**Analog micro servo, "9 g" class**

**Who and why**
- The buyer supplies servos to a large maker of ready-to-fly model aircraft. The price is reopened every year.
- The servo turns a control surface to the angle that the receiver commands.
- Volume: 500,000 a year.

**Performance at 6 V**
- Stall torque 0.185 N m; normal work up to 0.06 N m, on and off.
- Free turning speed 857 degrees/s (60 degrees in 0.07 s).
- At least 100 degrees of travel for pulses of 1 to 2 ms, sent every 20 ms.
- Supply 4.8 to 6 V; no more than 1.1 A at stall.

**Must fit**
- Airframe cut-out of 23.6 x 12.5 mm, with two 1.7 mm screws 28 mm apart.
- At most 18.5 mm deep behind the mounting face and 32 mm high overall.
- At most 10.5 g with lead and plug.
- Horns already in stock: 20-tooth spline, 4.0 mm across, 1.7 mm tapping screw in the centre. The pushrod pulls at 10 mm from the axis.
- JR-pattern receiver plug: three ways at 2.54 mm pitch. At least 150 mm of lead.

**Use**
- Outdoors in damp air. No spray or immersion.
- The buyer's service desk must be able to open a returned servo with hand tools and change worn parts.

**Price**
- Aim: US$2.80 ex works in the first year, with room for yearly cuts.

**The maker**
- A moulder and assembler of small electromechanical goods.
- Its moulds open straight, without side slides.
- Assembly is by hand at benches, and there is no gear cutting in the house.

The designer's answer:

## The ratio that torque and speed allow

The cut-out admits a motor of the 10 x 8 x 12 mm size. At 6 V it stalls at 1.6 mN m and 0.95 A, and runs free at 29,000 rpm. I take four greased gear stages at about 90% each, so 0.9⁴ = 65% arrives.

- Torque needs a ratio of at least 0.185 / (0.0016 x 0.65) = 178.
- Speed needs at most 29,000 / 143 rpm = 203, before friction.

I choose 196:1, from 9:47, 9:39, 11:29 and 7:23 teeth. Stall torque becomes 0.0016 x 196 x 0.65 = 0.204 N m. At 857 degrees/s the motor turns at 28,000 rpm and has only 0.06 mN m left for friction.

The other load is the pushrod: 0.185 / 0.010 = 18.5 N sideways on the shaft at stall.

## Four stages over a 23.6 mm hole

| Choice | Taken | Alternative, and why it loses |
|---|---|---|
| Gear axes | Two, 6.0 mm apart, with the motor 5.6 mm beyond | Four in a row: 5.6 + 3 x 6.0 = 23.6 mm between the end axes alone, the whole cut-out |
| Motor | Upright, flats toward the case ends | Turned a quarter: 0.5 mm is left for the end wall |
| Angle sensor | Potentiometer directly under the output | Beside it: one more gear pair, whose play enters the reading |
| Gears | Moulded nylon | Cut brass or steel: stronger, but 2 million bought wheels a year defeat the price |
| Output bearing | Plain bore in the cover | Ball bearing: one more bought part for about 10 MPa of bearing pressure |

The first and third gears turn on a steel pin. The second idles on the potentiometer shaft, under the output gear. The wheel faces are 0.8, 1.2, 1.6 and 3.5 mm, growing with the load. With their gaps they take 8.3 mm of height. Sinking the deck by 0.4 mm under the first wheel gives that much more to the faces.

## Teeth that carry 40 N

At stall the last mesh carries 0.185 / 0.0046 = 40 N. On a 3.5 mm face at module 0.4, with a form factor of about 0.4, the output tooth bears 40.2 / (3.5 x 0.4 x 0.4) = 72 MPa. I estimate 67 MPa in the third gear, 59 in the second and 32 in the first.

Damp PA6 yields at about 45 MPa, which serves the first gear only. Local peaks at the roots are about 1.5 times as high as these figures. At the calculated 0.204 N m the first gear's peak is 32 x 0.204 / 0.185 x 1.5 = 53 MPa, above that yield. Unfilled nylon gives a little there before it breaks, and without the peak the root bears 35 MPa; trial shots must show that it lasts, or it needs glass-filled nylon too. Glass-filled nylon hardly gives, so in the other three the peak itself must stay below the breaking stress. At the calculated 0.204 N m the output tooth's peak is 72 x 0.204 / 0.185 x 1.5 = 119 MPa. Damp PA6-GF30 breaks at about 105 MPa, so I give these gears PA6-GF50, which breaks at about 150. At 0.06 N m the output tooth sees 23 MPa, or 35 at its peak. That is far from breaking, but fatigue isn't shown: the buyer must still name the number of load cycles, and all four gears must run through them.

Before release trial shots of all four gears must fill the fine teeth, survive repeated stalls and not wear down the brass shaft under the second gear, the first gear's unfilled teeth or the top cover's ABS bore, since the added glass is harder on them.

## Holding the shafts without ball bearings

The last mesh pushes the pin sideways with 40 / cos 25° = 44 N, 2.1 mm below its upper seat and 6.7 mm above its lower one.

- Held in the deck only: 44 x 6.7 = 295 N mm on a 1.2 mm pin, or 1,740 MPa. It fails.
- Held at both ends: 44 x 6.7 x 2.1 / 8.8 = 70 N mm, or 415 MPa. That suits a hardened dowel, which yields at about 1,500 MPa, but not mild steel.

The output gear runs in the top cover above and on the 1.5 mm brass potentiometer shaft below. The shaft's bronze bush reaches up to the second gear, which leaves 3.8 mm of shaft free instead of 5.1. I estimate 160 MPa of bending in the shaft at stall, and 235 with the pushrod's pull. At 0.204 N m the latter becomes 259 MPa, about where half-hard brass yields, so the potentiometer's maker must supply a harder temper or a steel shaft. A push on the horn passes through the second gear's hub into the bush, not into the wiper.

## Stopping before the sensor runs out

The potentiometer tracks 210 degrees, or 105 each way. A nub on the output gear meets two lugs in the top cover at 95 degrees. Pulses of 1 and 2 ms ask for about 60, so normal use never touches them.

The control board compares the pulse width with the wiper's level and drives the motor through an H-bridge. I build it from stock logic, a comparator and a bridge, on four layers. A dedicated servo chip would need fewer parts and cost less. Stock parts have open data sheets and come through ordinary distribution.

## A case in three slices

Two seams let every piece enter straight from above or below, and every moulding leave a straight-opening mould. The lead's slot lies on the lower seam and its sides lean 4 degrees, so the mould shuts there without a slide.

The middle case holds motor, pin and potentiometer, so one moulding sets the gear centres at their lower ends; the top cover sets them at the upper ends. Four 1 x 18 mm screws run from the bottom cover through the middle case into the top cover, with about 2.4 mm of full thread in it. Welded seams would save the screws but would prevent gear changes.

| Piece | Material | Process | What it asks of the shape |
|---|---|---|---|
| Three case parts | ABS | Injection moulding | Walls near 1 mm, 0.5 degree draft |
| First gear | PA6 | Injection moulding | Wheel, pinion and bore in one mould half |
| Second, third gears | PA6-GF50 | Injection moulding | The same |
| Output gear | PA6-GF50 | Injection moulding | Wheel cored from below |
| Label | PET | Die cutting | Round corners |
| Board | FR4, 0.8 mm | Etched, placed, reflowed | Plated holes for legs and wires |
| Pin, screws | Steel | Bought | Stock sizes |
| Motor with brass pinion, potentiometer, lead with plug | – | Bought | Seats made to fit them |

## Lead and wires

The three 1 mm cores lie side by side in a 3.2 mm slot. Two ribs on each jaw bite 0.15 mm into them, so a pull reaches the case before the solder. Two 0.6 mm wires join the motor's tags to the board.

## Bench order and opening

1. Press the pin into the middle case. Push the motor in from below and the potentiometer from above.
2. Solder the board, with its lead, to the potentiometer and the motor wires. Centre the potentiometer with a 1.5 ms pulse.
3. Stack the first, second, third and output gears, with grease.
4. Fit the top cover, then the bottom cover, four screws and the label.

For a gear change the four screws come out and the top cover lifts off.

## Check against the brief

| Target | Verdict |
|---|---|
| 0.185 N m stall | To be tested: 0.204 calculated, with the output tooth's root at 119 of about 150 MPa, and the first gear's at 53, above its yield of 45 |
| 0.06 N m work | To be tested for heat; motor about 0.3 A |
| 857 degrees/s | To be tested: it needs 28,000 of the motor's 29,000 rpm, so friction must stay very low, or the ratio come down toward 178 |
| 100 degrees of travel | To be tested: I estimate 64 one way and 58 the other |
| 4.8 to 6 V, 1.1 A | Met: 0.95 A at 6 V; torque falls to about 0.16 N m at 4.8 V |
| Cut-out, screws | Met as drawn: 23.5 x 12.22 mm, 2.0 mm holes at 28 mm; only 0.1 mm spare in length, so the first shots must be measured, and the end pads made thinner if they bind |
| 18.5 mm deep, 32 mm high | Met: 16.5 and 28.4 mm |
| 10.5 g | To be weighed, with placed board and grease: 9.54 g by estimate, only 9% under |
| Horn, plug, lead | Met: 20 teeth, JR pattern, 180 mm; the pushrod's pull on the potentiometer shaft is to be tested |
| Damp air | To be tested: the gears have their sizes in damp nylon, but seams and shaft are unsealed |
| Opening and repair by hand | Met for the gears: four cross-recess screws; the motor and potentiometer also need a soldering iron |
| US$2.80 | Not costed, so the price and the room for yearly cuts are still to be worked out; moulded gears, plain bearings and slide-free moulds serve it, the stock-part board does not, and a servo chip is the first change to price |

Weak spots that stay open:

- There is no clutch, so a blow on the horn can strip a tooth. I have yet to ask the buyer whether a gear change afterwards is enough.
- Stalling against an end stop puts about 49 N on 1.25 mm², or 39 MPa. At 0.204 N m it is 44 MPa, about where ABS yields, and a running start adds a blow. The nub and lugs must grow, or the top cover take a stronger plastic.
- I estimate 2.3 degrees of free play at the horn, and about 2 degrees of sag under working load. The brief sets no limit, so the buyer must give one.
- Gear bores need ±0.01 mm and stack heights ±0.02 mm. That is closer than general moulding, so mould pins and inserts must be fitted to the first shots.

A weak spot that I don't accept, and that the model that follows still has:

- Nothing cuts the current if the servo is held stalled: 6 x 0.95 = 5.7 W then heats the small motor, which can burn a hand or start a fire. Before release the board must, at some cost, leave full current for a brief stall, which the 0.185 N m needs, and then limit it; a heat test must show that both the delay and the lower level are safe, and the surface must still answer at that level. A safe stall is missed until the circuit, its room on the board, the delay and the lower level are worked out.

design.py (build123d, millimetres) builds the pieces and their assembly, and ends with product, the parts list, where each made piece names the folder of its shop programs. Its other words: bodies: what moves as one, the first standing still; joins: how the copies of a body hold; joints: a tree, each at 0 in the pose drawn; stops: copies that meet at the end of a range; couples: gears, screws, belts and cables; cables: drawn only; order: each copy with the way it comes from, and how far; show: about six seconds of the product at work; yearly: how many are made in a year; spec: the ratings, loads, sizes and flows of such a product; drives: what moves each axis; tolerances: datums, sizes and fits that matter, by piece. Part 1 of 2:

FILE: design.py
"""Analog 9 g micro servo: a three-part case, four spur stages on two axes, motor, potentiometer and control board."""
from math import acos, asin, cos, degrees, pi, radians, sin, sqrt, tan

from build123d import *


# Case
CASE_L, CASE_W, CORNER_R, EDGE_R = 23.2, 12.2, 0.5, 0.3
BOTTOM_H, MIDDLE_H = 5.3, 10.2
WALL, END_WALL, FLOOR, DECK_T, CUP_FLOOR = 1.0, 1.2, 1.0, 1.1, 1.2
DRAFT, SHUT_OFF, LEAD_IN, INNER_R = 0.5, 4, 0.3, 0.3
LIP_L, LIP_T, LIP_H, LIP_PLAY = 2.0, 0.8, 0.6, 0.03  # registers at both seams
LUG_ANGLES, LUG_SPAN = (-72, 0, 72), 24  # the upper register, about the output axis
KEY_X = -2.0  # the lower lips end against two keys of the bottom cover
WELL_DEPTH, WELL_D, PINION_WELL_D = 0.4, 10.1, 4.4  # the deck is sunk round the pin and the motor, so that the wheels can be wider
DECK_Z = BOTTOM_H + MIDDLE_H
WELL_Z = DECK_Z - WELL_DEPTH
ROOM_L, ROOM_W = CASE_L - 2 * END_WALL, CASE_W - 2 * WALL

# Top cover, heights from the upper seam; two holes at 28 and a cut-out of 23.6 x 12.5 mount the servo
TAB_Z, TAB_T, TAB_SPAN, TAB_W, TAB_R, TAB_EDGE_R = 1.0, 1.6, 32.4, 11.0, 0.8, 0.2
TAB_HOLE_D, TAB_HOLE_PITCH, TAB_PAD = 2.0, 28.0, 0.15
ROOF_H, TURRET_H = 5.8, 9.7
KNEE_X, SLOPE, KNEE_R = -4.8, 9, 8.0
DRUM_D, LOBE_D, WAIST_R, LEDGE_H = CASE_W - 0.02, 6.2, 0.6, 7.6
COLLAR_D, COLLAR_H = 5.8, 0.3
PIN_BOSS_D, PIN_BOSS_H = 1.8, 0.7
RECESS_W, RECESS_DEPTH, RECESS_START, RECESS_END_R = 9.9, 0.2, 0.5, 0.7
LABEL_L, LABEL_W, LABEL_T, LABEL_R, LABEL_GAP = 5.0, 9.5, 0.2, 0.7, 0.1
CEILING_H = TURRET_H - WALL

# Case screws, tapping 1 x 18 with a cross recess, in corner reliefs
SCREW_D, SCREW_L, SCREW_TIP_D, SCREW_TIP_L = 1.0, 18.0, 0.2, 0.8
SCREW_HEAD_D, SCREW_HEAD_H, SCREW_HEAD_R, CROSS = 1.9, 0.83, 0.35, (1.1, 0.25, 0.5)
RELIEF, RELIEF_H = 2.5, 1.0
RELIEF_ROOF = 0.9
SCREW_INSET = 1.4
SCREW_CLEAR_D, PILOT_D, PILOT_DEPTH = 1.1, 0.8, 4.1
UPPER_PIN_H = 3.0  # where the two core pins of a long hole meet
POST, POST_R = 2.6, 1.5  # round the screws inside the case
SCREW_X, SCREW_Y = CASE_L / 2 - SCREW_INSET, CASE_W / 2 - SCREW_INSET

# Gear train of 196:1, from the motor on: module, pinion teeth, wheel teeth, wheel face
STAGES = [(0.2, 9, 47, 0.8), (0.25, 9, 39, 1.2), (0.3, 11, 29, 1.6), (0.4, 7, 23, 3.5)]
# Each stage's pressure angle, then in modules: the pinion's shift, the addenda of pinion and wheel, and their thinning for backlash.
# Contact ratios: 1.42, 1.39, 1.35, 1.23 as drawn, and 1.03 or more with the seats at their limit and all play taken up (0.085 to 0.1).
FORMS = [(20, 0.5, (1.0, 1.05), (0, 0.15)), (20, 0.5, (0.95, 1.05), (0, 0.13)),
         (25, 0.25, (1.0, 1.0), (0.05, 0.05)), (25, 0.3, (0.92, 1.0), (0.06, 0.04))]
TIP_CLEARANCE = 0.05
MODULES, PINION_TEETH, WHEEL_TEETH, FACES = zip(*STAGES)
RATIOS = [wheel / pinion for pinion, wheel in zip(PINION_TEETH, WHEEL_TEETH)]
IDLE_RATIO = 1 / RATIOS[3] - RATIOS[2]  # turns of the second gear on the output's shaft, for one of the third gear
CENTRES = [module * (pinion + wheel) / 2 for module, pinion, wheel, _ in STAGES]
GEAR_ROOM_D, DRUM_WALL = 10.4, 0.95
WELL_GAP, WHEEL_GAP, OUTPUT_GAP = 0.2, 0.35, 0.3  # under the first wheel, the next two, and the output wheel
GATE_R, GATE_RING_W, GATE_SINK = 2.4, 1.0, 0.2  # the gates are sunk under the wheels

# Fits, on the diameter
BORE_PLAY, JOURNAL_PLAY, SEAT_PLAY, KEY_PLAY, POCKET_PLAY = 0.03, 0.06, 0.02, 0.08, 0.2
SHAFT_PRESS, KEY_PRESS, BODY_PRESS = 0.012, 0.03, 0.09
END_PLAY, SEAT_H, SEAT_POSITION = 0.05, 2.0, 0.05  # between stacked faces; length and true position of a seat
BORE_BAND, HEIGHT_BAND = 0.01, 0.02  # plus or minus, on the gears' bores and on the heights of the two stacks

# The three axes, all on the centre plane
OUTPUT_X = (CASE_L - CASE_W) / 2
PIN_X = OUTPUT_X - CENTRES[3]
MOTOR_X = PIN_X - CENTRES[0]

# Gear pin, hardened and ground, and the heights of the stack on it
PIN_D, PIN_L, PIN_SEAT_DEPTH, PIN_SEAT_D = 1.2, 12.0, 2.7, 3.4
THRUST_D, PIN_SOCKET_H = 2.0, 0.75
GEAR_1_Z = WELL_Z + WELL_GAP
GEAR_2_Z = GEAR_1_Z + FACES[0] + WHEEL_GAP
GEAR_3_Z = GEAR_2_Z + FACES[1] + WHEEL_GAP
OUTPUT_Z = GEAR_3_Z + FACES[2] + OUTPUT_GAP
GEAR_1_H = GEAR_3_Z - GEAR_1_Z - END_PLAY
GEAR_2_H = OUTPUT_Z - GEAR_2_Z - END_PLAY
GEAR_3_H = DECK_Z + CEILING_H - PIN_SOCKET_H - GEAR_3_Z - END_PLAY
SHOULDER_H = DECK_Z + CEILING_H - OUTPUT_Z - END_PLAY

# Output: 20-tooth micro servo spline, with a pilot hole for the horn's 1.7 mm tapping screw
SPLINE_TEETH, SPLINE_D, SPLINE_ROOT_D, SPLINE_CHAMFER, SPLINE_TOP = 20, 4.0, 3.6, 0.3, 28.4
SPLINE_TIP, SPLINE_FOOT = 0.12, 0.42  # half a tooth's width, in pitches
HORN_PILOT_D, HORN_PILOT_DEPTH = 1.4, 4.0
JOURNAL_D, SHOULDER_D = 4.1, 4.8
CORING_D, HUB_D, CORING_DEPTH, OUTPUT_GATE_X = 5.6, 3.4, 2.0, -3.4
TRAVEL, CONTROLLED = 95, 60  # degrees to each side: to the stops, and at pulses of 1 and 2 ms
NUB_R, NUB_H, NUB_ANGLE, STOP_H, STOP_ANGLE, STOP_GAP = 4.9, 0.7, 36, 0.65, 28, 0.2
NUB_CHAMFER = 0.2  # clears the fillet round the turret's ceiling

# Motor, M10 size, origin on its front face, and its stock pinion
MOTOR_D, MOTOR_FLATS, CAN_L, END_CAP_L = 10.0, 8.0, 10.5, 1.5
NOSE_D, NOSE_H, MOTOR_SHAFT_D, PINION_H = 3.6, 0.8, 1.0, 1.5
TAIL_D, TAIL_H, TAIL_PLAY = 3.8, 0.6, 0.25
TAG_PITCH, TAG_W, TAG_T, TAG_L = 6.6, 1.0, 0.2, 0.9
MAGNET_BORE, ARMATURE_D, ARMATURE_L, COMMUTATOR_D, COMMUTATOR_L, POLES = 6.8, 6.4, 7.6, 2.0, 1.6, 3
BREAK = 0.2  # edges of bought parts
MOTOR_Z = WELL_Z - DECK_T
MOTOR_END_Z = MOTOR_Z - CAN_L - END_CAP_L
PINION_Z = MOTOR_Z + NOSE_H + BREAK

# Potentiometer, origin on its upper face, which is level with the well
# Its shaft is the output's lower bearing: at stall it bears under 160 MPa in bending, and 235 with the pull of a 10 mm horn.
POT_D, POT_H, POT_SEAT_H, POT_BUSH_D = 9.0, 3.0, 2.5, 2.1
POT_BUSH_H = GEAR_2_Z - WELL_Z - END_PLAY
POT_SHAFT_D, POT_FLAT, POT_ROUND_L, POT_KEY_L = 1.5, 1.2, 2.0, 1.5
WIPER_D, WIPER_T, WIPER_FLOAT = 6.4, 1.0, 0.3
LEG_Y, LEG_PITCH, LEG_W, LEG_T, LEG_PROUD = -3.1, 1.7, 0.5, 0.3, 0.6
LEG_BLOCK_L, LEG_BLOCK_W, LEG_BLOCK_H = 4.0, 1.0, 3.4  # keys the body in the floor of its cup before the seat grips it
CUP_Z = WELL_Z - POT_H - CUP_FLOOR

# Control board, with the wires on the side that faces down
BOARD_L, BOARD_W, BOARD_T, BOARD_CORNER = 12.0, 9.6, 0.8, 2.0
BOARD_X, BOARD_Z = 4.2, 3.3
LEAD_HOLE_X, LEAD_PAD_L, LEAD_PAD_PITCH = 7.6, 2.0, 1.4  # each core lies along its pad, with its end hooked through the hole
MOTOR_PAD_X, MOTOR_PAD_Y, MOTOR_PAD_PITCH = -0.6, 3.4, 1.6
REST_X, REST_PITCH, REST_W, REST_PLAY = 3.1, 7.0, 1.0, 0.15

# Lead of three cores side by side, and the motor's two wires
CORE_D, LEAD_L = 1.0, 180.0
MOTOR_WIRE_D, WIRE_BEND_R = 0.6, 1.9
LEAD_Z = BOARD_Z - CORE_D / 2
NOTCH_W, GRIP_R, GRIP_BITE, GRIP_PITCH = 3.2, 0.25, 0.15, 0.6  # two round ribs on each jaw bite into the insulation
LEAD_STRAIGHT, LEAD_SAG = 18.0, 0.6
LEAD_TURN_R, LEAD_TURN, LEAD_RUN, FAN_L = 5.5, 82, 28.0, 8.0
COIL_R, COIL_ANGLE, COIL_STEPS, COIL_PITCH = 8.0, 885, 20, 1.05

# JR receiver plug, for three 0.64 mm square pins at 2.54 mm
PLUG_L, PLUG_W, PLUG_T, PLUG_PITCH, PLUG_CHAMFER = 14.0, 7.9, 2.7, 2.54, 0.7
PLUG_ENTRY, PLUG_SOCKET = (1.4, 3.0), (0.9, 7.0)  # width and depth
PLUG_WINDOW_X, PLUG_WINDOW = 9.0, (3.5, 1.4, 0.6)

# Ratings at 6 V: A, N m, degrees a second
VOLTS, STALL_AMPS, STALL_TORQUE, SPEED, GRAMS = 6.0, 0.95, 0.185, 857, 9.54

ON_BASE = (Align.CENTER, Align.CENTER, Align.MIN)
HANGING = (Align.CENTER, Align.CENTER, Align.MAX)


def level(z):
    return Plane.XY.offset(z)


def from_below(x, z):
    """For a hole that is cored upward."""
    return Plane((x, 0, z), x_dir=(1, 0, 0), z_dir=(0, 0, -1))


def lean(height):
    """How far a drafted wall leans in over its height."""
    return height * tan(radians(DRAFT))


def polar(r, angle):
    return (r * cos(radians(angle)), r * sin(radians(angle)))


def screw_places():
    return GridLocations(2 * SCREW_X, 2 * SCREW_Y, 2, 2)


def involute_teeth(module, teeth, pressure_angle, shift, addendum, dedendum, thinning, turn=0):
    """Involute spur teeth, with one tangent arc from flank to flank as the root; the first tooth points along +x, plus turn."""
    alpha = radians(pressure_angle)
    pitch_r = module * teeth / 2
    base_r = pitch_r * cos(alpha)
    tip_r, root_r = pitch_r + module * (shift + addendum), pitch_r + module * (shift - dedendum) - TIP_CLEARANCE

    def roll(r):
        return acos(min(base_r / r, 1))

    def half_angle(r):
        return degrees((pi / 2 + 2 * shift * tan(alpha) - thinning) / teeth + tan(alpha) - alpha - tan(roll(r)) + roll(r))

    # The root's arc leaves the flank at foot_r.
    foot_r = root_r + module / 2
    for _ in range(20):
        gap = radians(180 / teeth - half_angle(foot_r))
        foot_r = root_r * cos(gap + roll(foot_r)) / (cos(roll(foot_r)) - sin(gap))
    start_r = max(base_r, foot_r)
    radii = [start_r + (tip_r - start_r) * (k / 4) ** 1.5 for k in range(5)]
    step, foot, tip = 360 / teeth, half_angle(start_r), half_angle(tip_r)
    with BuildSketch(mode=Mode.PRIVATE) as outline:
        with BuildLine():
            for middle in (turn + k * step for k in range(teeth)):
                for side in (-1, 1):
                    Spline([polar(r, middle + side * half_angle(r)) for r in radii])
                    if start_r > foot_r:
                        Line(polar(foot_r, middle + side * foot), polar(start_r, middle + side * foot))
                ThreePointArc(polar(tip_r, middle - tip), polar(tip_r, middle), polar(tip_r, middle + tip))
                ThreePointArc(polar(foot_r, middle + foot), polar(root_r, middle + step / 2), polar(foot_r, middle + step - foot))
        make_face()
    return outline.sketch


def pinion_teeth(stage):
    angle, shift, (own, mate), (thinning, _) = FORMS[stage]
    return involute_teeth(MODULES[stage], PINION_TEETH[stage], angle, shift, own, mate, thinning)


def wheel_teeth(stage):
    """A wheel turns a gap toward -x."""
    teeth, (angle, shift, (mate, own), (_, thinning)) = WHEEL_TEETH[stage], FORMS[stage]
    return involute_teeth(MODULES[stage], teeth, angle, -shift, own, mate, thinning, 0 if teeth % 2 else 180 / teeth)


def sector(inner_r, outer_r, start, end):
    with BuildSketch(mode=Mode.PRIVATE) as outline:
        with BuildLine():
            for r in (inner_r, outer_r):
                ThreePointArc(polar(r, start), polar(r, (start + end) / 2), polar(r, end))
            for angle in (start, end):
                Line(polar(inner_r, angle), polar(outer_r, angle))
        make_face()
    return outline.sketch


def motor_outline(over=0.0):
    """The can's section, with its flats toward the ends of the case."""
    with BuildSketch(mode=Mode.PRIVATE) as outline:
        Circle((MOTOR_D + over) / 2)
        Rectangle(MOTOR_FLATS + over, 2 * MOTOR_D, mode=Mode.INTERSECT)
    return outline.sketch


def d_section(d, across_flat):
    """A shaft's end with one flat, toward +x."""
    with BuildSketch(mode=Mode.PRIVATE) as outline:
        Circle(d / 2)
        with Locations((across_flat - d / 2, 0)):
            Rectangle(d, d, align=(Align.MIN, Align.CENTER), mode=Mode.SUBTRACT)
    return outline.sketch


def corner_blocks(size, radius=POST_R):
    """Squares that reach in from the four corners of the case, round on the inside."""
    with BuildSketch(mode=Mode.PRIVATE) as outline:
        with GridLocations(CASE_L, CASE_W, 2, 2):
            RectangleRounded(2 * size, 2 * size, radius)
    return outline.sketch


def notch_plane():
    return Plane.YZ.shift_origin((0, 0, BOTTOM_H)).offset(CASE_L / 2)


def notch_outline(over=0.0):
    """The slot for the lead in the end wall, seen along x, from the lower seam down."""
    depth = BOTTOM_H - LEAD_Z + CORE_D / 2
    foot, mouth = (NOTCH_W + over) / 2, (NOTCH_W + over) / 2 + depth * tan(radians(SHUT_OFF))
    with BuildSketch(mode=Mode.PRIVATE) as outline:
        Polygon((-foot, -depth), (foot, -depth), (mouth, 0), (-mouth, 0), align=None)
    return outline.sketch


def grip_ribs(z, side):
    """Across the jaw over (1) or under (-1) a lead that lies at z, seen along y."""
    with BuildSketch(Plane.XZ, mode=Mode.PRIVATE) as outline:
        with Locations(((CASE_L - END_WALL) / 2, z + side * (CORE_D / 2 + GRIP_R - GRIP_BITE))), GridLocations(GRIP_PITCH, 0, 2, 1):
            Circle(GRIP_R)
    return outline.sketch


def slope_plane(depth=0.0):
    """The label face: its origin under the knee, x uphill."""
    return Plane((KNEE_X, 0, ROOF_H), x_dir=(cos(radians(SLOPE)), 0, sin(radians(SLOPE))),
                 z_dir=(-sin(radians(SLOPE)), 0, cos(radians(SLOPE)))).offset(-depth)


def roof_profile(flat_drop=0.0, slope_drop=0.0):
    """Side view of the top cover under its flat roof and its slope."""
    top, rise = ROOF_H - flat_drop, tan(radians(SLOPE))
    knee_x = KNEE_X + (slope_drop - flat_drop) / rise
    with BuildSketch(mode=Mode.PRIVATE) as outline:
        Polygon((-CASE_L, -1), (CASE_L, -1), (CASE_L, top), (knee_x, top), (-CASE_L, top - (CASE_L + knee_x) * rise), align=None)
        fillet(outline.vertices().sort_by_distance((knee_x, top))[0], KNEE_R)
    return outline.sketch


def turret_points(drum_d, lobe_d, waist_r, side):
    """From the drum to the lobe on one side: tangent point, start, middle and end of the waist, tangent point."""
    drum, lobe, span = Vector(OUTPUT_X, 0), Vector(PIN_X, 0), CENTRES[3]
    to_drum, to_lobe = drum_d / 2 + waist_r, lobe_d / 2 + waist_r
    along = (span ** 2 + to_lobe ** 2 - to_drum ** 2) / (2 * span)
    waist = lobe + Vector(along, side * sqrt(to_lobe ** 2 - along ** 2))
    out = Vector(polar(1, side * (90 + degrees(asin((drum_d - lobe_d) / 2 / span)))))
    ways = [(centre - waist).normalized() for centre in (drum, lobe)]
    return [drum + out * drum_d / 2, waist + ways[0] * waist_r, waist + (ways[0] + ways[1]).normalized() * waist_r,
            waist + ways[1] * waist_r, lobe + out * lobe_d / 2]


def turret_outline(drum_d, lobe_d, waist_r, front="waist"):
    """The drum over the output gear and the lobe over the last pinion; in front a "waist", a "blend" or a "straight"."""
    back, near = (turret_points(drum_d, lobe_d, waist_r, side) for side in (1, -1))
    ends = (near[1], near[3]) if front == "waist" else (near[0], near[4])
    with BuildSketch(mode=Mode.PRIVATE) as outline:
        with BuildLine():
            ThreePointArc(ends[0], (OUTPUT_X + drum_d / 2, 0), back[1])
            ThreePointArc(back[1:4])
            ThreePointArc(back[3], (PIN_X - lobe_d / 2, 0), ends[1])
            if front == "waist":
                ThreePointArc(near[3:0:-1])
            elif front == "blend":
                Spline(near[::-1], tangents=[near[0] - near[4]] * 2)
            else:
                Line(ends[::-1])
        make_face()
    return outline.sketch


def top_cover_skin():
    foot_z = ROOF_H - 2 * EDGE_R
    foot, top = ((DRUM_D - 2 * lean(z - TAB_Z), LOBE_D - 2 * lean(z - TAB_Z), WAIST_R + lean(z - TAB_Z)) for z in (foot_z, TURRET_H))
    with BuildPart(mode=Mode.PRIVATE) as turret:
        # The waist is filled at the foot: in front the filling runs out upward, at the back it ends in a ledge.
        loft([level(foot_z) * turret_outline(*foot, "straight"), level(TURRET_H) * turret_outline(*top, "blend")], ruled=True)
        fillet(turret.edges().group_by(Axis.Z)[-1], EDGE_R)
        drum, *_, lobe = turret_points(foot[0] - 0.04, foot[1] - 0.04, WAIST_R, 1)
        with BuildSketch(level(foot_z)):
            Polygon((OUTPUT_X, 0), (drum.X, drum.Y), (lobe.X, lobe.Y), (PIN_X, 0), align=None)
        extrude(amount=LEDGE_H - foot_z, taper=DRAFT)
        with BuildSketch(Plane.XZ.shift_origin((OUTPUT_X, 0, TURRET_H))) as collar:
            Polygon((0, 0), (COLLAR_D / 2, 0), (COLLAR_D / 2 - COLLAR_H, COLLAR_H), (0, COLLAR_H), align=None)
            fillet(collar.vertices().group_by(Axis.Y)[-1].sort_by(Axis.X)[-1], 2 * COLLAR_H)
        revolve(axis=Axis((OUTPUT_X, 0, 0), (0, 0, 1)))
        with Locations((PIN_X, 0, TURRET_H)):
            Cylinder(PIN_BOSS_D / 2, PIN_BOSS_H, align=ON_BASE)
        fillet(turret.edges().group_by(Axis.Z)[-1], EDGE_R)
    with BuildPart(mode=Mode.PRIVATE) as tabs:
        with BuildSketch(level(TAB_Z)):
            RectangleRounded(TAB_SPAN, TAB_W, TAB_R)
        extrude(amount=TAB_T, taper=2 * DRAFT)
        fillet(tabs.edges().group_by(Axis.Z)[-1], TAB_EDGE_R)
        # A blend at the root of each tab
        root_x, root_z = CASE_L / 2 - lean(TAB_T), TAB_Z + TAB_T
        with BuildSketch(Plane.XZ):
            with Locations((0, root_z)):
                Rectangle(2 * (root_x + TAB_EDGE_R), 2 * TAB_EDGE_R)
            with Locations((0, root_z + TAB_EDGE_R)):
                with GridLocations(2 * (root_x + TAB_EDGE_R - 0.01), 0, 2, 1):
                    Circle(TAB_EDGE_R + 0.005, mode=Mode.SUBTRACT)
        extrude(amount=TAB_W / 2 - CORNER_R / 2, both=True)
        # A low pad on the end wall under each tab centres the case in its cut-out.
        with BuildSketch():
            RectangleRounded(CASE_L + 2 * TAB_PAD, TAB_W, TAB_PAD / 2)
        extrude(amount=TAB_Z)
        with GridLocations(TAB_HOLE_PITCH, 0, 2, 1):
            Hole(TAB_HOLE_D / 2, ROOF_H)
    with BuildPart(mode=Mode.PRIVATE) as skin:
        with BuildSketch():
            RectangleRounded(CASE_L + 2 * lean(TAB_Z), CASE_W + 2 * lean(TAB_Z), CORNER_R)
        extrude(amount=TURRET_H, taper=DRAFT)
        extrude(Plane.XZ * roof_profile(), CASE_W, both=True, mode=Mode.INTERSECT)
        fillet(skin.edges().filter_by(lambda e: e.bounding_box().min.Z > TAB_Z), EDGE_R)
        # The label's recess runs out over the low end in a rounder edge.
        floor, end_x = slope_plane(RECESS_DEPTH), -CASE_L / 2
        start = floor.from_local_coords((-RECESS_START, 0))
        end_z = start.Z - (start.X - end_x) * tan(radians(SLOPE))
        with BuildSketch(Plane.XZ) as recess:
            Polygon((end_x, TAB_Z), (end_x, end_z), (start.X, start.Z), (start.X + FLOOR * tan(radians(SHUT_OFF)), start.Z + FLOOR),
                    (end_x - FLOOR, start.Z + FLOOR), (end_x - FLOOR, TAB_Z), align=None)
            fillet(recess.vertices().sort_by_distance((end_x, end_z))[0], RECESS_END_R)
        extrude(amount=RECESS_W / 2, both=True, mode=Mode.SUBTRACT)
        add(turret.part)
        roof_edges = skin.faces().filter_by(Plane.XY).filter_by_position(Axis.Z, ROOF_H - 0.01, ROOF_H + 0.01).edges()
        fillet(roof_edges.filter_by(GeomType.CIRCLE).sort_by(Axis.X)[0], EDGE_R)
        add(tabs.part)
    return skin.part


def gear_room():
    """The hollow of the top cover."""
    foot_z = ROOF_H - 2 * WALL
    with BuildPart(mode=Mode.PRIVATE) as turret:
        outline = turret_outline(DRUM_D - 2 * DRUM_WALL - 2 * lean(foot_z - TAB_Z), LOBE_D - 2 * WALL, WAIST_R + WALL)
        extrude(level(foot_z) * outline, CEILING_H - foot_z, taper=DRAFT)
        fillet(turret.edges().group_by(Axis.Z)[-1], INNER_R)
    with BuildPart(mode=Mode.PRIVATE) as room:
        with BuildSketch():
            with Locations((OUTPUT_X, 0)):
                Rectangle(OUTPUT_X + ROOM_L / 2, ROOM_W, align=(Align.MAX, Align.CENTER))
            add(corner_blocks(POST), mode=Mode.SUBTRACT)
            with Locations((OUTPUT_X, 0), (PIN_X, 0)):
                Circle(GEAR_ROOM_D / 2)
        extrude(amount=ROOF_H, taper=DRAFT)
        extrude(Plane.XZ * roof_profile(WALL, WALL + RECESS_DEPTH), CASE_W, both=True, mode=Mode.INTERSECT)
        add(turret.part)
        with Locations((PIN_X, 0, CEILING_H)):
            Cylinder(THRUST_D / 2, PIN_SOCKET_H, align=HANGING, mode=Mode.SUBTRACT)
        # Two lugs under the ceiling stop the nub of the output gear.
        stop_at = TRAVEL + NUB_ANGLE / 2
        for start in (stop_at, -stop_at - STOP_ANGLE):
            lug = sector(SHOULDER_D / 2 + STOP_GAP, DRUM_D / 2, start, start + STOP_ANGLE)
            extrude(Plane((OUTPUT_X, 0, CEILING_H)) * lug, STOP_H, dir=(0, 0, -1), mode=Mode.SUBTRACT)
    return room.part


def make_top_cover():
    bore_r, socket_r = (JOURNAL_D + JOURNAL_PLAY) / 2, (PIN_D + SEAT_PLAY) / 2
    socket_z, pin_top = CEILING_H - PIN_SOCKET_H, PIN_L - PIN_SEAT_DEPTH
    with BuildPart() as cover:
        add(top_cover_skin())
        add(gear_room(), mode=Mode.SUBTRACT)
        # The output's plain bearing, the upper seat of the gear pin, and the pilot holes, all from below
        with Locations(from_below(OUTPUT_X, CEILING_H)):
            CounterSinkHole(bore_r, bore_r + LEAD_IN / 3, WALL + COLLAR_H, 90)
        with Locations(from_below(PIN_X, socket_z)):
            CounterSinkHole(socket_r, socket_r + LEAD_IN / 2, pin_top + 3 * END_PLAY - socket_z, 60)
        with Locations(from_below(0, 0)), screw_places():
            CounterSinkHole(PILOT_D / 2, SCREW_CLEAR_D / 2, PILOT_DEPTH, 60)
    return cover.part


def make_middle_case():
    well_z, under_deck, cup_z = WELL_Z - BOTTOM_H, MOTOR_Z - BOTTOM_H, CUP_Z - BOTTOM_H
    seat_z = under_deck - SEAT_H
    cross_wall_x = MOTOR_X + (MOTOR_FLATS + POCKET_PLAY) / 2 + END_WALL
    bay_w = ROOM_W - 2 * (LIP_PLAY + LIP_T)
    first_x, last_x = KEY_X + LIP_PLAY, CASE_L / 2 - POST - LIP_PLAY
    with BuildPart() as case:
        with BuildSketch():
            RectangleRounded(CASE_L, CASE_W, CORNER_R)
        extrude(amount=MIDDLE_H, taper=DRAFT)
        # Four lips that enter the bottom cover and keep the board down, and the tongue that closes on the lead
        with BuildSketch():
            with Locations(((first_x + last_x) / 2, 0)), GridLocations(last_x - first_x - LIP_L, bay_w + LIP_T, 2, 2):
                Rectangle(LIP_L, LIP_T)
        extrude(amount=BOARD_Z + BOARD_T + REST_PLAY - BOTTOM_H, taper=SHUT_OFF)
        with BuildSketch(Plane.YZ.offset(CASE_L / 2)):
            add(notch_outline(-2 * LIP_PLAY))
            with Locations((0, LEAD_Z + CORE_D / 2 - BOTTOM_H)):
                Rectangle(CASE_W, CASE_W, align=(Align.CENTER, Align.MAX), mode=Mode.SUBTRACT)
        extrude(amount=-END_WALL)
        extrude(grip_ribs(LEAD_Z - BOTTOM_H, 1), NOTCH_W / 2 - LIP_PLAY, both=True)
        # The well of the first wheel and the motor's pinion
        with BuildSketch(level(MIDDLE_H)):
            for x, d in ((PIN_X, WELL_D), (MOTOR_X, PINION_WELL_D)):
                with Locations((x, 0)):
                    Circle(d / 2)
        extrude(amount=-WELL_DEPTH, mode=Mode.SUBTRACT)
        # Motor pocket: drafted, with its inner corners cored out, then a lead-in and a parallel seat that grips the can
        extrude(Plane((MOTOR_X, 0, 0)) * motor_outline(POCKET_PLAY), seat_z, taper=DRAFT, mode=Mode.SUBTRACT)
        extrude(Plane((MOTOR_X, 0, seat_z)) * motor_outline(POCKET_PLAY - 2 * lean(seat_z)), LEAD_IN, taper=20, mode=Mode.SUBTRACT)
        extrude(Plane((MOTOR_X, 0, seat_z)) * motor_outline(-BODY_PRESS), SEAT_H, mode=Mode.SUBTRACT)
        with BuildSketch():
            with Locations((MOTOR_X + MOTOR_FLATS / 2 - LEAD_IN / 2, 0)):
                RectangleRounded(MOTOR_FLATS / 2, ROOM_W - 2 * INNER_R, CORNER_R, align=(Align.MAX, Align.CENTER))
        extrude(amount=under_deck, taper=DRAFT, mode=Mode.SUBTRACT)
        with Locations(from_below(MOTOR_X, under_deck)):
            CounterSinkHole((NOSE_D + SEAT_PLAY) / 2, NOSE_D / 2 + LEAD_IN / 3, DECK_T, 60)
        # Bay under the potentiometer's cup, and two pockets that core out the deck beside the pin's seat
        with BuildPart(mode=Mode.SUBTRACT) as bay:
            with BuildSketch():
                with Locations((cross_wall_x, 0)):
                    RectangleRounded(ROOM_L / 2 - cross_wall_x, bay_w, CORNER_R, align=(Align.MIN, Align.CENTER))
            extrude(amount=cup_z, taper=DRAFT)
            fillet(bay.edges().group_by(Axis.Z)[-1], INNER_R)
            with screw_places():
                Cone(POST_R, POST_R + lean(cup_z), cup_z, align=ON_BASE, mode=Mode.SUBTRACT)
        with BuildSketch(level(cup_z)):
            with Locations((cross_wall_x + CORNER_R, 0)):
                Rectangle(END_WALL, bay_w - 2 * CORNER_R, align=(Align.MIN, Align.CENTER))
            for x, r in ((OUTPUT_X, POT_D / 2 + WALL), (PIN_X, PIN_SEAT_D / 2)):
                with Locations((x, 0)):
                    Circle(r, mode=Mode.SUBTRACT)
        extrude(amount=under_deck - cup_z, taper=DRAFT, mode=Mode.SUBTRACT)
        # Registers for the top cover: three lugs about the output axis, and a bar at the far end
        for angle in LUG_ANGLES:
            lug = sector((POT_D + POCKET_PLAY) / 2, GEAR_ROOM_D / 2 - LIP_PLAY, angle - LUG_SPAN / 2, angle + LUG_SPAN / 2)
            extrude(Plane((OUTPUT_X, 0, MIDDLE_H)) * lug, LIP_H, dir=(0, 0, 1))
        chamfer(case.edges().group_by(Axis.Z)[-1].filter_by(GeomType.CIRCLE).group_by(SortBy.RADIUS)[-1], LEAD_IN)
        with BuildSketch(level(MIDDLE_H)):
            with Locations((LIP_PLAY - ROOM_L / 2, 0)):
                Rectangle(END_WALL, CASE_W - 2 * (POST + LIP_PLAY), align=(Align.MIN, Align.CENTER))
        extrude(amount=LIP_H, taper=SHUT_OFF)
        # The potentiometer's cup, with a funnelled window for its legs and their block
        with Locations((OUTPUT_X, 0, cup_z + CUP_FLOOR)):
            Cylinder((POT_D - BODY_PRESS) / 2, POT_SEAT_H, align=ON_BASE, mode=Mode.SUBTRACT)
        with Locations((OUTPUT_X, 0, MIDDLE_H)):
            Cone((POT_D - BODY_PRESS) / 2, POT_D / 2 + POCKET_PLAY / 4, POT_H + WELL_DEPTH - POT_SEAT_H, align=HANGING, mode=Mode.SUBTRACT)
        with BuildSketch(mode=Mode.PRIVATE) as window:
            with Locations((OUTPUT_X, LEG_Y)):
                RectangleRounded(LEG_BLOCK_L + KEY_PLAY, LEG_BLOCK_W + KEY_PLAY, EDGE_R)
        extrude(level(cup_z) * window.sketch, CUP_FLOOR, mode=Mode.SUBTRACT)
        extrude(level(cup_z + CUP_FLOOR - LEAD_IN) * window.sketch, LEAD_IN, taper=-40, mode=Mode.SUBTRACT)
        # Thrust boss and seat of the gear pin
        thrust_h = WELL_GAP - END_PLAY
        with Locations((PIN_X, 0, well_z)):
            Cylinder(THRUST_D / 2, thrust_h, align=ON_BASE)
        with Locations((PIN_X, 0, well_z + thrust_h)):
            CounterSinkHole((PIN_D - SHAFT_PRESS) / 2, (PIN_D + LEAD_IN) / 2, PIN_SEAT_DEPTH - WELL_DEPTH + thrust_h, 60)
        # The screw holes are drafted from both ends.
        lower_h = MIDDLE_H - UPPER_PIN_H
        with Locations((0, 0, lower_h)), screw_places():
            Cone(SCREW_CLEAR_D / 2, SCREW_CLEAR_D / 2 + lean(UPPER_PIN_H), UPPER_PIN_H, align=ON_BASE, mode=Mode.SUBTRACT)
            Cone(SCREW_CLEAR_D / 2 + lean(lower_h), SCREW_CLEAR_D / 2, lower_h, align=HANGING, mode=Mode.SUBTRACT)
    return case.part


def make_bottom_cover():
    with BuildPart() as cover:
        with BuildSketch(level(BOTTOM_H)):
            RectangleRounded(CASE_L, CASE_W, CORNER_R)
        extrude(amount=-BOTTOM_H, taper=DRAFT)
        fillet(cover.edges().group_by(Axis.Z)[0], EDGE_R)
        extrude(corner_blocks(RELIEF, RELIEF - SCREW_INSET), RELIEF_H, mode=Mode.SUBTRACT)
        with BuildPart(mode=Mode.SUBTRACT) as room:
            with BuildSketch(level(BOTTOM_H)):
                RectangleRounded(ROOM_L, ROOM_W, CORNER_R)
            extrude(amount=FLOOR - BOTTOM_H, taper=DRAFT)
            fillet(room.edges().group_by(Axis.Z)[0], INNER_R)
            # Screw posts on pads over the reliefs, and the two keys for the lips
            with BuildSketch(level(BOTTOM_H)):
                add(corner_blocks(POST))
                with Locations((KEY_X, 0)), GridLocations(0, ROOM_W, 1, 2):
                    Rectangle(WALL, 2 * LIP_T, align=(Align.MAX, Align.CENTER))
            extrude(amount=-BOTTOM_H, taper=-DRAFT, mode=Mode.SUBTRACT)
            extrude(corner_blocks(RELIEF + WALL, RELIEF + WALL - SCREW_INSET), RELIEF_H + RELIEF_ROOF, mode=Mode.SUBTRACT)
            # Four ribs under the board's edges, and a pad behind the motor's tail
            with Locations((REST_X, 0, 0)), GridLocations(REST_PITCH, ROOM_W, 2, 2):
                Box(REST_W, 2 * REST_W, BOARD_Z - REST_PLAY, align=ON_BASE, mode=Mode.SUBTRACT)
            with Locations((MOTOR_X, 0, 0)):
                Cylinder(TAIL_D / 2, MOTOR_END_Z - TAIL_H - TAIL_PLAY, align=ON_BASE, mode=Mode.SUBTRACT)
        extrude(notch_plane() * notch_outline(), 2 * END_WALL, dir=(-1, 0, 0), mode=Mode.SUBTRACT)
        extrude(grip_ribs(LEAD_Z, -1), NOTCH_W / 2 + GRIP_R, both=True)
        with Locations((0, 0, BOTTOM_H)), screw_places():
            Hole(SCREW_CLEAR_D / 2)
    return cover.part


def make_label():
    with BuildPart() as label:
        with BuildSketch():
            RectangleRounded(LABEL_L, LABEL_W, LABEL_R)
        extrude(amount=LABEL_T)
    return label.part


def make_motor_pinion():
    with BuildPart() as pinion:
        extrude(pinion_teeth(0), PINION_H)
        bore_r = (MOTOR_SHAFT_D - SHAFT_PRESS) / 2
        with Locations(from_below(0, 0)):
            CounterSinkHole(bore_r, bore_r + LEAD_IN / 3, PINION_H, 60)
    return pinion.part


def compound_gear(stage, height, shaft_d):
    """The wheel of one stage, with the pinion of the next standing on it."""
    bore_r = (shaft_d + BORE_PLAY) / 2
    with BuildPart() as gear:
        extrude(wheel_teeth(stage), FACES[stage])
        extrude(pinion_teeth(stage + 1), height)
        with BuildSketch():
            Circle(GATE_R + GATE_RING_W / 2)
            Circle(GATE_R - GATE_RING_W / 2, mode=Mode.SUBTRACT)
        extrude(amount=GATE_SINK, mode=Mode.SUBTRACT)
        with Locations(from_below(0, 0)):
            CounterSinkHole(bore_r, bore_r + LEAD_IN / 3, height, 60)
    return gear.part


def make_first_gear():
    return compound_gear(0, GEAR_1_H, PIN_D)


def make_second_gear():
    return compound_gear(1, GEAR_2_H, POT_SHAFT_D)


def make_third_gear():
    return compound_gear(2, GEAR_3_H, PIN_D)


def spline_outline():
    step = 360 / SPLINE_TEETH
    tooth = [(SPLINE_ROOT_D, -SPLINE_FOOT), (SPLINE_D, -SPLINE_TIP), (SPLINE_D, SPLINE_TIP), (SPLINE_ROOT_D, SPLINE_FOOT)]
    with BuildSketch(mode=Mode.PRIVATE) as outline:
        Polygon(*[polar(d / 2, (k + part) * step) for k in range(SPLINE_TEETH) for d, part in tooth], align=None)
    return outline.sketch


def make_output_gear():
    spline_z, top_z = DECK_Z + TURRET_H + COLLAR_H - OUTPUT_Z, SPLINE_TOP - OUTPUT_Z
    tip_r, taper = SPLINE_D / 2 - SPLINE_CHAMFER, CORING_DEPTH * tan(radians(SHUT_OFF))
    nub_z = FACES[3] + NUB_H
    with BuildPart() as gear:
        extrude(level(spline_z) * spline_outline(), top_z - spline_z)
        with Locations((0, 0, top_z)):
            Cone(tip_r + top_z, tip_r, top_z, align=HANGING, mode=Mode.INTERSECT)
        extrude(wheel_teeth(3), FACES[3])
        Cylinder(JOURNAL_D / 2, spline_z, align=ON_BASE)
        Cylinder(SHOULDER_D / 2, SHOULDER_H, align=ON_BASE)
        # The stop nub stands on the three rear teeth, which never mesh.
        extrude(sector(JOURNAL_D / 2, NUB_R, -NUB_ANGLE / 2, NUB_ANGLE / 2), nub_z, dir=(0, 0, 1))
        chamfer(gear.edges().sort_by_distance((NUB_R, 0, nub_z))[0], NUB_CHAMFER)
        # The wheel is cored from below, so that it doesn't sink.
        with BuildSketch(Plane.XZ) as coring:
            Polygon((HUB_D / 2, 0), (CORING_D / 2, 0), (CORING_D / 2 - taper, CORING_DEPTH), (HUB_D / 2 + taper, CORING_DEPTH), align=None)
            fillet(coring.vertices().group_by(Axis.Y)[-1], INNER_R)
        revolve(axis=Axis.Z, mode=Mode.SUBTRACT)
        with Locations(from_below(OUTPUT_GATE_X, 0)):
            Hole(GATE_RING_W / 2, GATE_SINK)
        # The round of the potentiometer's shaft bears the mesh; its flat is a little tight, so the wiper has no lost motion.
        # The socket is deeper than the shaft: a push on the spline goes through the second gear's hub into the bush.
        with Locations(from_below(0, 0)):
            CounterSinkHole(POT_SHAFT_D / 2, (POT_SHAFT_D + LEAD_IN) / 2, POT_ROUND_L + 3 * END_PLAY, 60)
        extrude(d_section(POT_SHAFT_D, POT_FLAT - KEY_PRESS), POT_ROUND_L + POT_KEY_L + 3 * END_PLAY, mode=Mode.SUBTRACT)
        with Locations((0, 0, top_z)):
            CounterSinkHole(HORN_PILOT_D / 2, (HORN_PILOT_D + LEAD_IN) / 2, HORN_PILOT_DEPTH, 90)
    return gear.part


def make_motor_can():
    with BuildPart() as can:
        extrude(motor_outline(), -CAN_L)
        fillet(can.edges().group_by(Axis.Z)[-1], CORNER_R)
        Cylinder(NOSE_D / 2, NOSE_H, align=ON_BASE)
        chamfer(can.edges().group_by(Axis.Z)[-1], BREAK)
        with Locations((0, 0, -CAN_L)):
            Cylinder(MAGNET_BORE / 2, COMMUTATOR_L + ARMATURE_L + 2 * BREAK, align=ON_BASE, mode=Mode.SUBTRACT)
        Hole((MOTOR_SHAFT_D + SEAT_PLAY) / 2)
    return can.part


def make_motor_end_cap():
    with BuildPart() as cap:
        extrude(level(-CAN_L) * motor_outline(), -END_CAP_L)
        chamfer(cap.edges().group_by(Axis.Z)[0], BREAK)
        with Locations((0, 0, -CAN_L - END_CAP_L)):
            Cylinder(TAIL_D / 2, TAIL_H, align=HANGING)
            # The solder tags of the two brushes
            with GridLocations(0, TAG_PITCH, 1, 2):
                Box(TAG_W, TAG_T, TAG_L, align=HANGING)
        fillet(cap.edges().filter_by(Axis.Y).group_by(Axis.Z)[0], EDGE_R)
        with Locations((0, 0, -CAN_L)):
            Hole((MOTOR_SHAFT_D + SEAT_PLAY) / 2, END_CAP_L)
    return cap.part


def make_motor_rotor():
    foot_z, tip_z = BREAK / 2 - CAN_L, PINION_Z + PINION_H - MOTOR_Z
    with BuildPart() as rotor:
        with BuildSketch(level(foot_z + COMMUTATOR_L)):
            Circle(ARMATURE_D / 2)
            with PolarLocations(ARMATURE_D / 2, POLES):
                SlotOverall(ARMATURE_D / 2, MOTOR_SHAFT_D, mode=Mode.SUBTRACT)
        extrude(amount=ARMATURE_L)
        with Locations((0, 0, foot_z)):
            Cylinder(COMMUTATOR_D / 2, COMMUTATOR_L + ARMATURE_L + BREAK, align=ON_BASE)
        with Locations((0, 0, tip_z)):
            Cylinder(MOTOR_SHAFT_D / 2, tip_z - foot_z + END_CAP_L, align=HANGING)
        chamfer(rotor.edges().group_by(Axis.Z)[-1], BREAK / 2)
    return rotor.part


def make_potentiometer_body():
    with BuildPart() as body:
        Cylinder(POT_D / 2, POT_H, align=HANGING)
        chamfer(body.edges().group_by(Axis.Z)[0], BREAK)
        with BuildSketch(level(BREAK - POT_H)):
            with Locations((0, LEG_Y)):
                RectangleRounded(LEG_BLOCK_L, LEG_BLOCK_W, EDGE_R)
        extrude(amount=-LEG_BLOCK_H - BREAK)
        chamfer(body.edges().group_by(Axis.Z)[0], BREAK)
        with Locations((0, 0, -POT_H / 2)):
            Cylinder(WIPER_D / 2 + KEY_PLAY, WIPER_T + WIPER_FLOAT, mode=Mode.SUBTRACT)
        CounterBoreHole((POT_SHAFT_D + SEAT_PLAY) / 2, POT_BUSH_D / 2, POT_H / 2)
    return body.part


def make_potentiometer_bush():
    """It carries the shaft right up to the second gear, which rests on it."""
    with BuildPart() as bush:
        with Locations((0, 0, POT_BUSH_H)):
            Cylinder(POT_BUSH_D / 2, POT_BUSH_H + (POT_H - WIPER_T - WIPER_FLOAT) / 2, align=HANGING)
        Hole((POT_SHAFT_D + SEAT_PLAY) / 2)
    return bush.part


def make_potentiometer_leg():
    with BuildPart() as leg:
        Box(LEG_W, LEG_T, WELL_Z - POT_H - LEG_BLOCK_H - BOARD_Z + LEG_PROUD, align=HANGING)
        chamfer(leg.edges().filter_by(Axis.Y).group_by(Axis.Z)[0], BREAK / 2)
    return leg.part


def make_potentiometer_shaft():
    flat_z = OUTPUT_Z + POT_ROUND_L - WELL_Z
    with BuildPart() as shaft:
        with Locations((0, 0, -POT_H)):
            Cylinder(POT_SHAFT_D / 2, POT_H + flat_z, align=ON_BASE)
        extrude(level(flat_z) * d_section(POT_SHAFT_D, POT_FLAT), POT_KEY_L)
        chamfer(shaft.edges().group_by(Axis.Z)[-1], BREAK)
        with Locations((0, 0, -POT_H / 2)):
            Cylinder(WIPER_D / 2, WIPER_T)
    return shaft.part


# The board's holes in its own coordinates: it lies chip down, so its y is the case's -y.
BOARD_HOLES = {
    "lead": [(LEAD_HOLE_X - BOARD_X, k * LEAD_PAD_PITCH) for k in (1, 0, -1)],
    "potentiometer": [(OUTPUT_X + k * LEG_PITCH - BOARD_X, -LEG_Y) for k in (-1, 0, 1)],
    "motor": [(MOTOR_PAD_X + k * MOTOR_PAD_PITCH - BOARD_X, -MOTOR_PAD_Y) for k in (0, 1)],
}
BOARD_HOLE_D = {"lead": 0.6, "potentiometer": 0.8, "motor": 0.6}


def board_outline():
    with BuildSketch(mode=Mode.PRIVATE) as outline:
        Rectangle(BOARD_L, BOARD_W)
        chamfer(outline.vertices().group_by(Axis.X)[-1], BOARD_CORNER)
    return outline.sketch


def make_control_board():
    with BuildPart() as board:
        extrude(board_outline(), BOARD_T)
        for name, places in BOARD_HOLES.items():
            with Locations(places):
                Hole(BOARD_HOLE_D[name] / 2)
    return board.part


def make_gear_pin():
    with BuildPart() as pin:
        Cylinder(PIN_D / 2, PIN_L, align=ON_BASE)
        chamfer(pin.edges().filter_by(GeomType.CIRCLE), PIN_D / 10)
    return pin.part


def make_case_screw():
    long, wide, deep = CROSS
    with BuildPart() as screw:
        with BuildSketch(Plane.XZ) as half:
            Polygon((0, -SCREW_L), (SCREW_TIP_D / 2, -SCREW_L), (SCREW_D / 2, SCREW_TIP_L - SCREW_L), (SCREW_D / 2, 0),
                    (SCREW_HEAD_D / 2, 0), (SCREW_HEAD_D / 2, SCREW_HEAD_H), (0, SCREW_HEAD_H), align=None)
            fillet(half.vertices().group_by(Axis.Y)[-1].sort_by(Axis.X)[-1], SCREW_HEAD_R)
        revolve(axis=Axis.Z)
        with BuildSketch(level(SCREW_HEAD_H)):
            Rectangle(long, wide)
            Rectangle(wide, long)
        extrude(amount=-deep, mode=Mode.SUBTRACT)
    return screw.part


def make_plug():
    """The lead enters at the origin; the sockets open toward +x, and two chamfers key the plug."""
    with BuildPart() as plug:
        with BuildSketch(Plane.YZ) as section:
            Rectangle(PLUG_W, PLUG_T)
            chamfer(section.vertices().group_by(Axis.Y)[0], PLUG_CHAMFER)
        extrude(amount=PLUG_L)
        for start, way, (width, depth) in ((0, 1, PLUG_ENTRY), (PLUG_L, -1, PLUG_SOCKET)):
            with BuildSketch(Plane.YZ.offset(start)), GridLocations(PLUG_PITCH, 0, 3, 1):
                Rectangle(width, width)
            extrude(amount=way * depth, mode=Mode.SUBTRACT)
        with Locations((PLUG_WINDOW_X, 0, PLUG_T / 2)), GridLocations(0, PLUG_PITCH, 1, 3):
            Box(*PLUG_WINDOW, align=HANGING, mode=Mode.SUBTRACT)
    return plug.part


def lead_way():
    """Stations of the lead from its pads to the plug: x, y, z, heading, and the pitch of its cores."""
    way = [(LEAD_HOLE_X, 0, LEAD_Z, 0, LEAD_PAD_PITCH), (CASE_L / 2, 0, LEAD_Z, 0, CORE_D), (LEAD_STRAIGHT, 0, LEAD_Z - LEAD_SAG, 0, CORE_D)]

    def run(length, turn, z, pitch=CORE_D):
        x, y, _, heading, _ = way[-1]
        chord = length if not turn else 2 * length / radians(turn) * sin(radians(turn / 2))
        dx, dy = polar(chord, heading + turn / 2)
        way.append((x + dx, y + dy, z, heading + turn, pitch))

    coil_top = CORE_D / 2 + COIL_PITCH * COIL_ANGLE / 360
    for _ in range(2):
        run(LEAD_TURN_R * radians(LEAD_TURN / 2), LEAD_TURN / 2, LEAD_Z - LEAD_SAG)
    run(LEAD_RUN, 0, coil_top)
    for k in range(1, COIL_STEPS + 1):
        run(COIL_R * radians(COIL_ANGLE / COIL_STEPS), COIL_ANGLE / COIL_STEPS, coil_top - (coil_top - CORE_D / 2) * k / COIL_STEPS)
    laid = LEAD_STRAIGHT - CASE_L / 2 + LEAD_TURN_R * radians(LEAD_TURN) + LEAD_RUN + COIL_R * radians(COIL_ANGLE)
    run(LEAD_L - laid - FAN_L, 0, CORE_D / 2)
    run(FAN_L, 0, PLUG_T / 2, PLUG_PITCH)
    return way


def lead_core(side, colour):
    through = [["case", [x - side * pitch * sin(radians(heading)), y + side * pitch * cos(radians(heading)), z], [*polar(1, heading), 0]]
               for x, y, z, heading, pitch in lead_way()]
    return {"d": CORE_D, "finish": f"{colour} plastic", "through": through}

def motor_wire(side, colour):
    """From a tag of the motor up into its hole in the board; the front wire crosses under the board."""
    along, across, up, low_z = [1, 0, 0], [0, 1, 0], [0, 0, 1], MOTOR_END_Z - TAG_L / 2
    tag_y, far_x = side * (TAG_PITCH + TAG_T + MOTOR_WIRE_D) / 2, MOTOR_PAD_X + MOTOR_PAD_PITCH
    way = [([MOTOR_X, tag_y, low_z], along)]
    if side > 0:
        way += [([MOTOR_PAD_X - WIRE_BEND_R, MOTOR_PAD_Y, low_z], along), ([MOTOR_PAD_X, MOTOR_PAD_Y, low_z + WIRE_BEND_R], up)]
    else:
        way += [([far_x + tag_y, tag_y, low_z], along), ([far_x, 0, low_z], across), ([far_x, MOTOR_PAD_Y - WIRE_BEND_R, low_z], across),
                ([far_x, MOTOR_PAD_Y, low_z + WIRE_BEND_R], up)]
    return {"d": MOTOR_WIRE_D, "finish": f"{colour} plastic", "through": [["case", point, heading] for point, heading in way]}


def bore_band(x, d, z):
    """The tolerance of a bore or journal."""
    return {"at": [x, 0, z], "d": d, "size": [-BORE_BAND, BORE_BAND]}


def height_band(x, d, z):
    """The tolerance of a thrust face that is d across."""
    return {"at": [x, (d - BREAK) / 2, z], "place": HEIGHT_BAND}


if __name__ == "__main__":
    motor, potentiometer = Location((MOTOR_X, 0, MOTOR_Z)), Location((OUTPUT_X, 0, WELL_Z))
    screw, leg = make_case_screw(), make_potentiometer_leg()
    on_slope = Location((0, 0, DECK_Z)) * slope_plane(RECESS_DEPTH).location
    *lead_end, plug_heading, _ = lead_way()[-1]
    assembly = Compound(children=[
        Location((0, 0, BOTTOM_H)) * make_middle_case(),  # Middle case-1
        Location((0, 0, DECK_Z)) * make_top_cover(),  # Top cover-1
        Location((0, 0, 0)) * make_bottom_cover(),  # Bottom cover-1
        on_slope * Location((-RECESS_START - LABEL_GAP - LABEL_L / 2, 0, 0)) * make_label(),  # Label-1
        *[Location((0, 0, RELIEF_H)) * place * Location((0, 0, 0), (180, 0, 0)) * screw for place in screw_places()],  # Case screw
        Location((PIN_X, 0, DECK_Z - PIN_SEAT_DEPTH)) * make_gear_pin(),  # Gear pin-1
        motor * make_motor_can(),  # Motor can-1
        motor * make_motor_end_cap(),  # Motor end cap-1
        motor * make_motor_rotor(),  # Motor rotor-1
        Location((MOTOR_X, 0, PINION_Z)) * make_motor_pinion(),  # Motor pinion-1
        Location((PIN_X, 0, GEAR_1_Z)) * make_first_gear(),  # First gear-1
        Location((OUTPUT_X, 0, GEAR_2_Z)) * make_second_gear(),  # Second gear-1
        Location((PIN_X, 0, GEAR_3_Z)) * make_third_gear(),  # Third gear-1
        Location((OUTPUT_X, 0, OUTPUT_Z)) * make_output_gear(),  # Output gear-1
        potentiometer * make_potentiometer_body(),  # Potentiometer body-1
        potentiometer * make_potentiometer_bush(),  # Potentiometer bush-1
        *[potentiometer * Location((k * LEG_PITCH, LEG_Y, -POT_H - LEG_BLOCK_H)) * leg for k in (-1, 0, 1)],  # Potentiometer leg
        potentiometer * make_potentiometer_shaft(),  # Potentiometer shaft-1
        Location((BOARD_X, 0, BOARD_Z + BOARD_T), (180, 0, 0)) * make_control_board(),  # Control board-1
        Location(tuple(lead_end), (0, 0, plug_heading)) * make_plug(),  # Plug-1
    ])

MOTOR = "brushed DC motor M10, 10 x 8 x 12, iron core, 6 V, 29000 rpm, stall 1.6 mN m at 0.95 A"
PINION = "brass pinion, module 0.2, 9 teeth, 2.4 x 1.5, for a 1 mm shaft, supplied pressed on the motor"
POTENTIOMETER = "rotary potentiometer 9 mm, 5k linear, carbon track, 210 deg, brass D shaft 1.5 in a long bush"
LEAD = "JR receiver plug, 3 sockets at 2.54, 3 A, crimped on a three-core lead of 28 AWG, 180 long"
UP, DOWN = [0, 0, 1], [0, 0, -1]
SCREWS = [f"Case screw-{k}" for k in range(1, 5)]
LEGS = [f"Potentiometer leg-{k}" for k in (1, 2, 3)]

product = {
    "name": "Analog micro hobby servo, 9 g",
    "yearly": 500000,
    "pieces": {
        "Top cover": {"folder": "top_cover", "material": "ABS", "finish": "#2b353c plastic"},
        "Middle case": {"folder": "middle_case", "material": "ABS", "finish": "#2b353c plastic"},
        "Bottom cover": {"folder": "bottom_cover", "material": "ABS", "finish": "#2b353c plastic"},
        "Label": {"folder": "label", "material": "PET", "finish": "#20262b plastic"},
        # At stall the roots bear (Lewis, one tooth): first gear 32 MPa, second 59, third 67, output 72.
        # Damp nylon yields at 45, so the last three are glass filled. All have their sizes once conditioned
        "First gear": {"folder": "first_gear", "material": "PA6", "finish": "white plastic"},
        "Second gear": {"folder": "second_gear", "material": "PA6-GF50", "finish": "white plastic"},
        "Third gear": {"folder": "third_gear", "material": "PA6-GF50", "finish": "white plastic"},
        "Output gear": {"folder": "output_gear", "material": "PA6-GF50", "finish": "white plastic"},
        "Control board": {"folder": "control_board", "material": "FR4", "finish": "green"},
        "Gear pin": {"bought": "hardened dowel pin 1.2 m6 x 12, steel, ground", "material": "steel", "finish": "steel"},
        "Case screw": {"bought": "TAPPING 1x18", "finish": "nickel"},
        "Motor can": {"bought": MOTOR, "material": "steel, nickel plated", "finish": "nickel", "grams": 2.1},
        "Motor end cap": {"bought": MOTOR, "material": "PA6", "finish": "black plastic", "grams": 0.2},  # with its metal tags
        "Motor rotor": {"bought": MOTOR, "material": "steel", "finish": "steel", "grams": 0.9},
        "Motor pinion": {"bought": PINION, "material": "brass", "finish": "brass"},
        "Potentiometer body": {"bought": POTENTIOMETER, "material": "PBT-GF30", "finish": "#4fae4a plastic", "grams": 0.4},
        "Potentiometer bush": {"bought": POTENTIOMETER, "material": "phosphor bronze", "finish": "bronze"},
        "Potentiometer leg": {"bought": POTENTIOMETER, "material": "brass", "finish": "tin"},
        "Potentiometer shaft": {"bought": POTENTIOMETER, "material": "brass", "finish": "brass", "grams": 0.2},
        "Plug": {"bought": LEAD, "material": "PA6", "finish": "black plastic", "grams": 1.25},
    },
    "bodies": {
        "case": ["Middle case-1"],
        "output": ["Output gear-1", "Potentiometer shaft-1"],  # keyed, tight on the flat only and kept on by the top cover
        "third gear": ["Third gear-1"],
        "second gear": ["Second gear-1"],
        "first gear": ["First gear-1"],
        "rotor": ["Motor rotor-1", "Motor pinion-1"],
    },
    "joins": [
        # These three fits are light, and may come out loose: flats and a key take the torque, and the covers shut each piece in
        ["Gear pin-1", "Middle case-1", "press"],
        ["Motor can-1", "Middle case-1", "press"],
        ["Potentiometer body-1", "Middle case-1", "press"],
        # The motor's supplier presses the pinion on.
        ["Motor pinion-1", "Motor rotor-1", "press"],
        *[["Control board-1", name, "solder"] for name in LEGS],
        ["Label-1", "Top cover-1", "glue"],
    ],
    "joints": [
        {"name": "output", "type": "hinge", "on": "case", "moves": "output", "at": [OUTPUT_X, 0, DECK_Z + TURRET_H], "axis": UP, "range": [-TRAVEL, TRAVEL]},
        {"name": "third gear", "type": "hinge", "on": "case", "moves": "third gear", "at": [PIN_X, 0, GEAR_3_Z + GEAR_3_H / 2], "axis": UP},
        {"name": "second gear", "type": "hinge", "on": "output", "moves": "second gear", "at": [OUTPUT_X, 0, GEAR_2_Z + GEAR_2_H / 2], "axis": UP},
        {"name": "first gear", "type": "hinge", "on": "case", "moves": "first gear", "at": [PIN_X, 0, GEAR_1_Z + GEAR_1_H / 2], "axis": UP},
        {"name": "rotor", "type": "hinge", "on": "case", "moves": "rotor", "at": [MOTOR_X, 0, MOTOR_Z], "axis": UP},
    ],
    "stops": [{"joint": "output", "at": end, "between": ["Output gear-1", "Top cover-1"]} for end in (-TRAVEL, TRAVEL)],
    # The second gear idles on the output's shaft, so its turns count against that shaft; the teeth give RATIOS.
    "couples": [
        {"follows": "third gear", "drive": "output", "ratio": -RATIOS[3], "between": ["Third gear-1", "Output gear-1"]},
        {"follows": "second gear", "drive": "third gear", "ratio": IDLE_RATIO, "between": ["Second gear-1", "Third gear-1"]},
        {"follows": "first gear", "drive": "second gear", "ratio": RATIOS[1] * RATIOS[2] / IDLE_RATIO, "between": ["First gear-1", "Second gear-1"]},
        {"follows": "rotor", "drive": "first gear", "ratio": -RATIOS[0], "between": ["Motor pinion-1", "First gear-1"]},
    ],
    "drives": [{"joint": "output", "by": ["Motor can-1", "Motor rotor-1"], "rated": round(STALL_TORQUE / 3, 2), "peak": STALL_TORQUE, "speed": SPEED, "brake": False}],
    # Supply rail: 4.8 to 6 V from the receiver, 0.95 A at stall, by the plug and the red (+) and brown (-) cores to J1.
    # Logic rail: 3.3 V from the regulator U4, 2 mA, and 7 mA more for under a millisecond while a stretcher charges.
    # Command: pulses of 1 to 2 ms at 50 Hz, by the orange core to J1 and the gates U1.
    # Motor: from the H-bridge U2 (1.8 A) by two wires from M1 to its tags.
    # Potentiometer: fed by the logic rail and read by the comparator U3, through its own three legs at RV1.
    # There is no holding brake and no stop circuit: without pulses the bridge only shorts the motor.
    "cables": [lead_core(-1, "#5a3324"), lead_core(0, "#e0262c"), lead_core(1, "#f59a23"), motor_wire(-1, "#1c1c1c"), motor_wire(1, "#e0262c")],
    "order": [
        {"put": ["Middle case-1"]},
        {"put": ["Gear pin-1"], "from": UP, "travel": 6},
        {"group": "motor", "steps": [
            {"put": ["Motor can-1", "Motor end cap-1", "Motor rotor-1"]},
            {"put": ["Motor pinion-1"], "from": UP, "travel": 5}]},
        {"put": ["@motor"], "from": DOWN, "travel": 18},
        {"put": ["Potentiometer body-1", "Potentiometer bush-1", *LEGS, "Potentiometer shaft-1"], "from": UP, "travel": 25},
        # The board comes with lead and plug soldered on; the legs and the motor's wires are soldered in place
        {"put": ["Control board-1"], "from": DOWN, "travel": 6},
        {"put": ["Plug-1"], "from": UP, "travel": 10},
        {"put": ["First gear-1"], "from": UP, "travel": 12},
        {"put": ["Second gear-1"], "from": UP, "travel": 12},
        {"put": ["Third gear-1"], "from": UP, "travel": 12},
        {"put": ["Output gear-1"], "from": UP, "travel": 12},
        {"put": ["Top cover-1"], "from": UP, "travel": 16},
        {"put": ["Bottom cover-1"], "from": DOWN, "travel": 8},
        {"put": SCREWS, "from": DOWN, "travel": 20},
        {"put": ["Label-1"], "from": UP, "travel": 10},
    ],
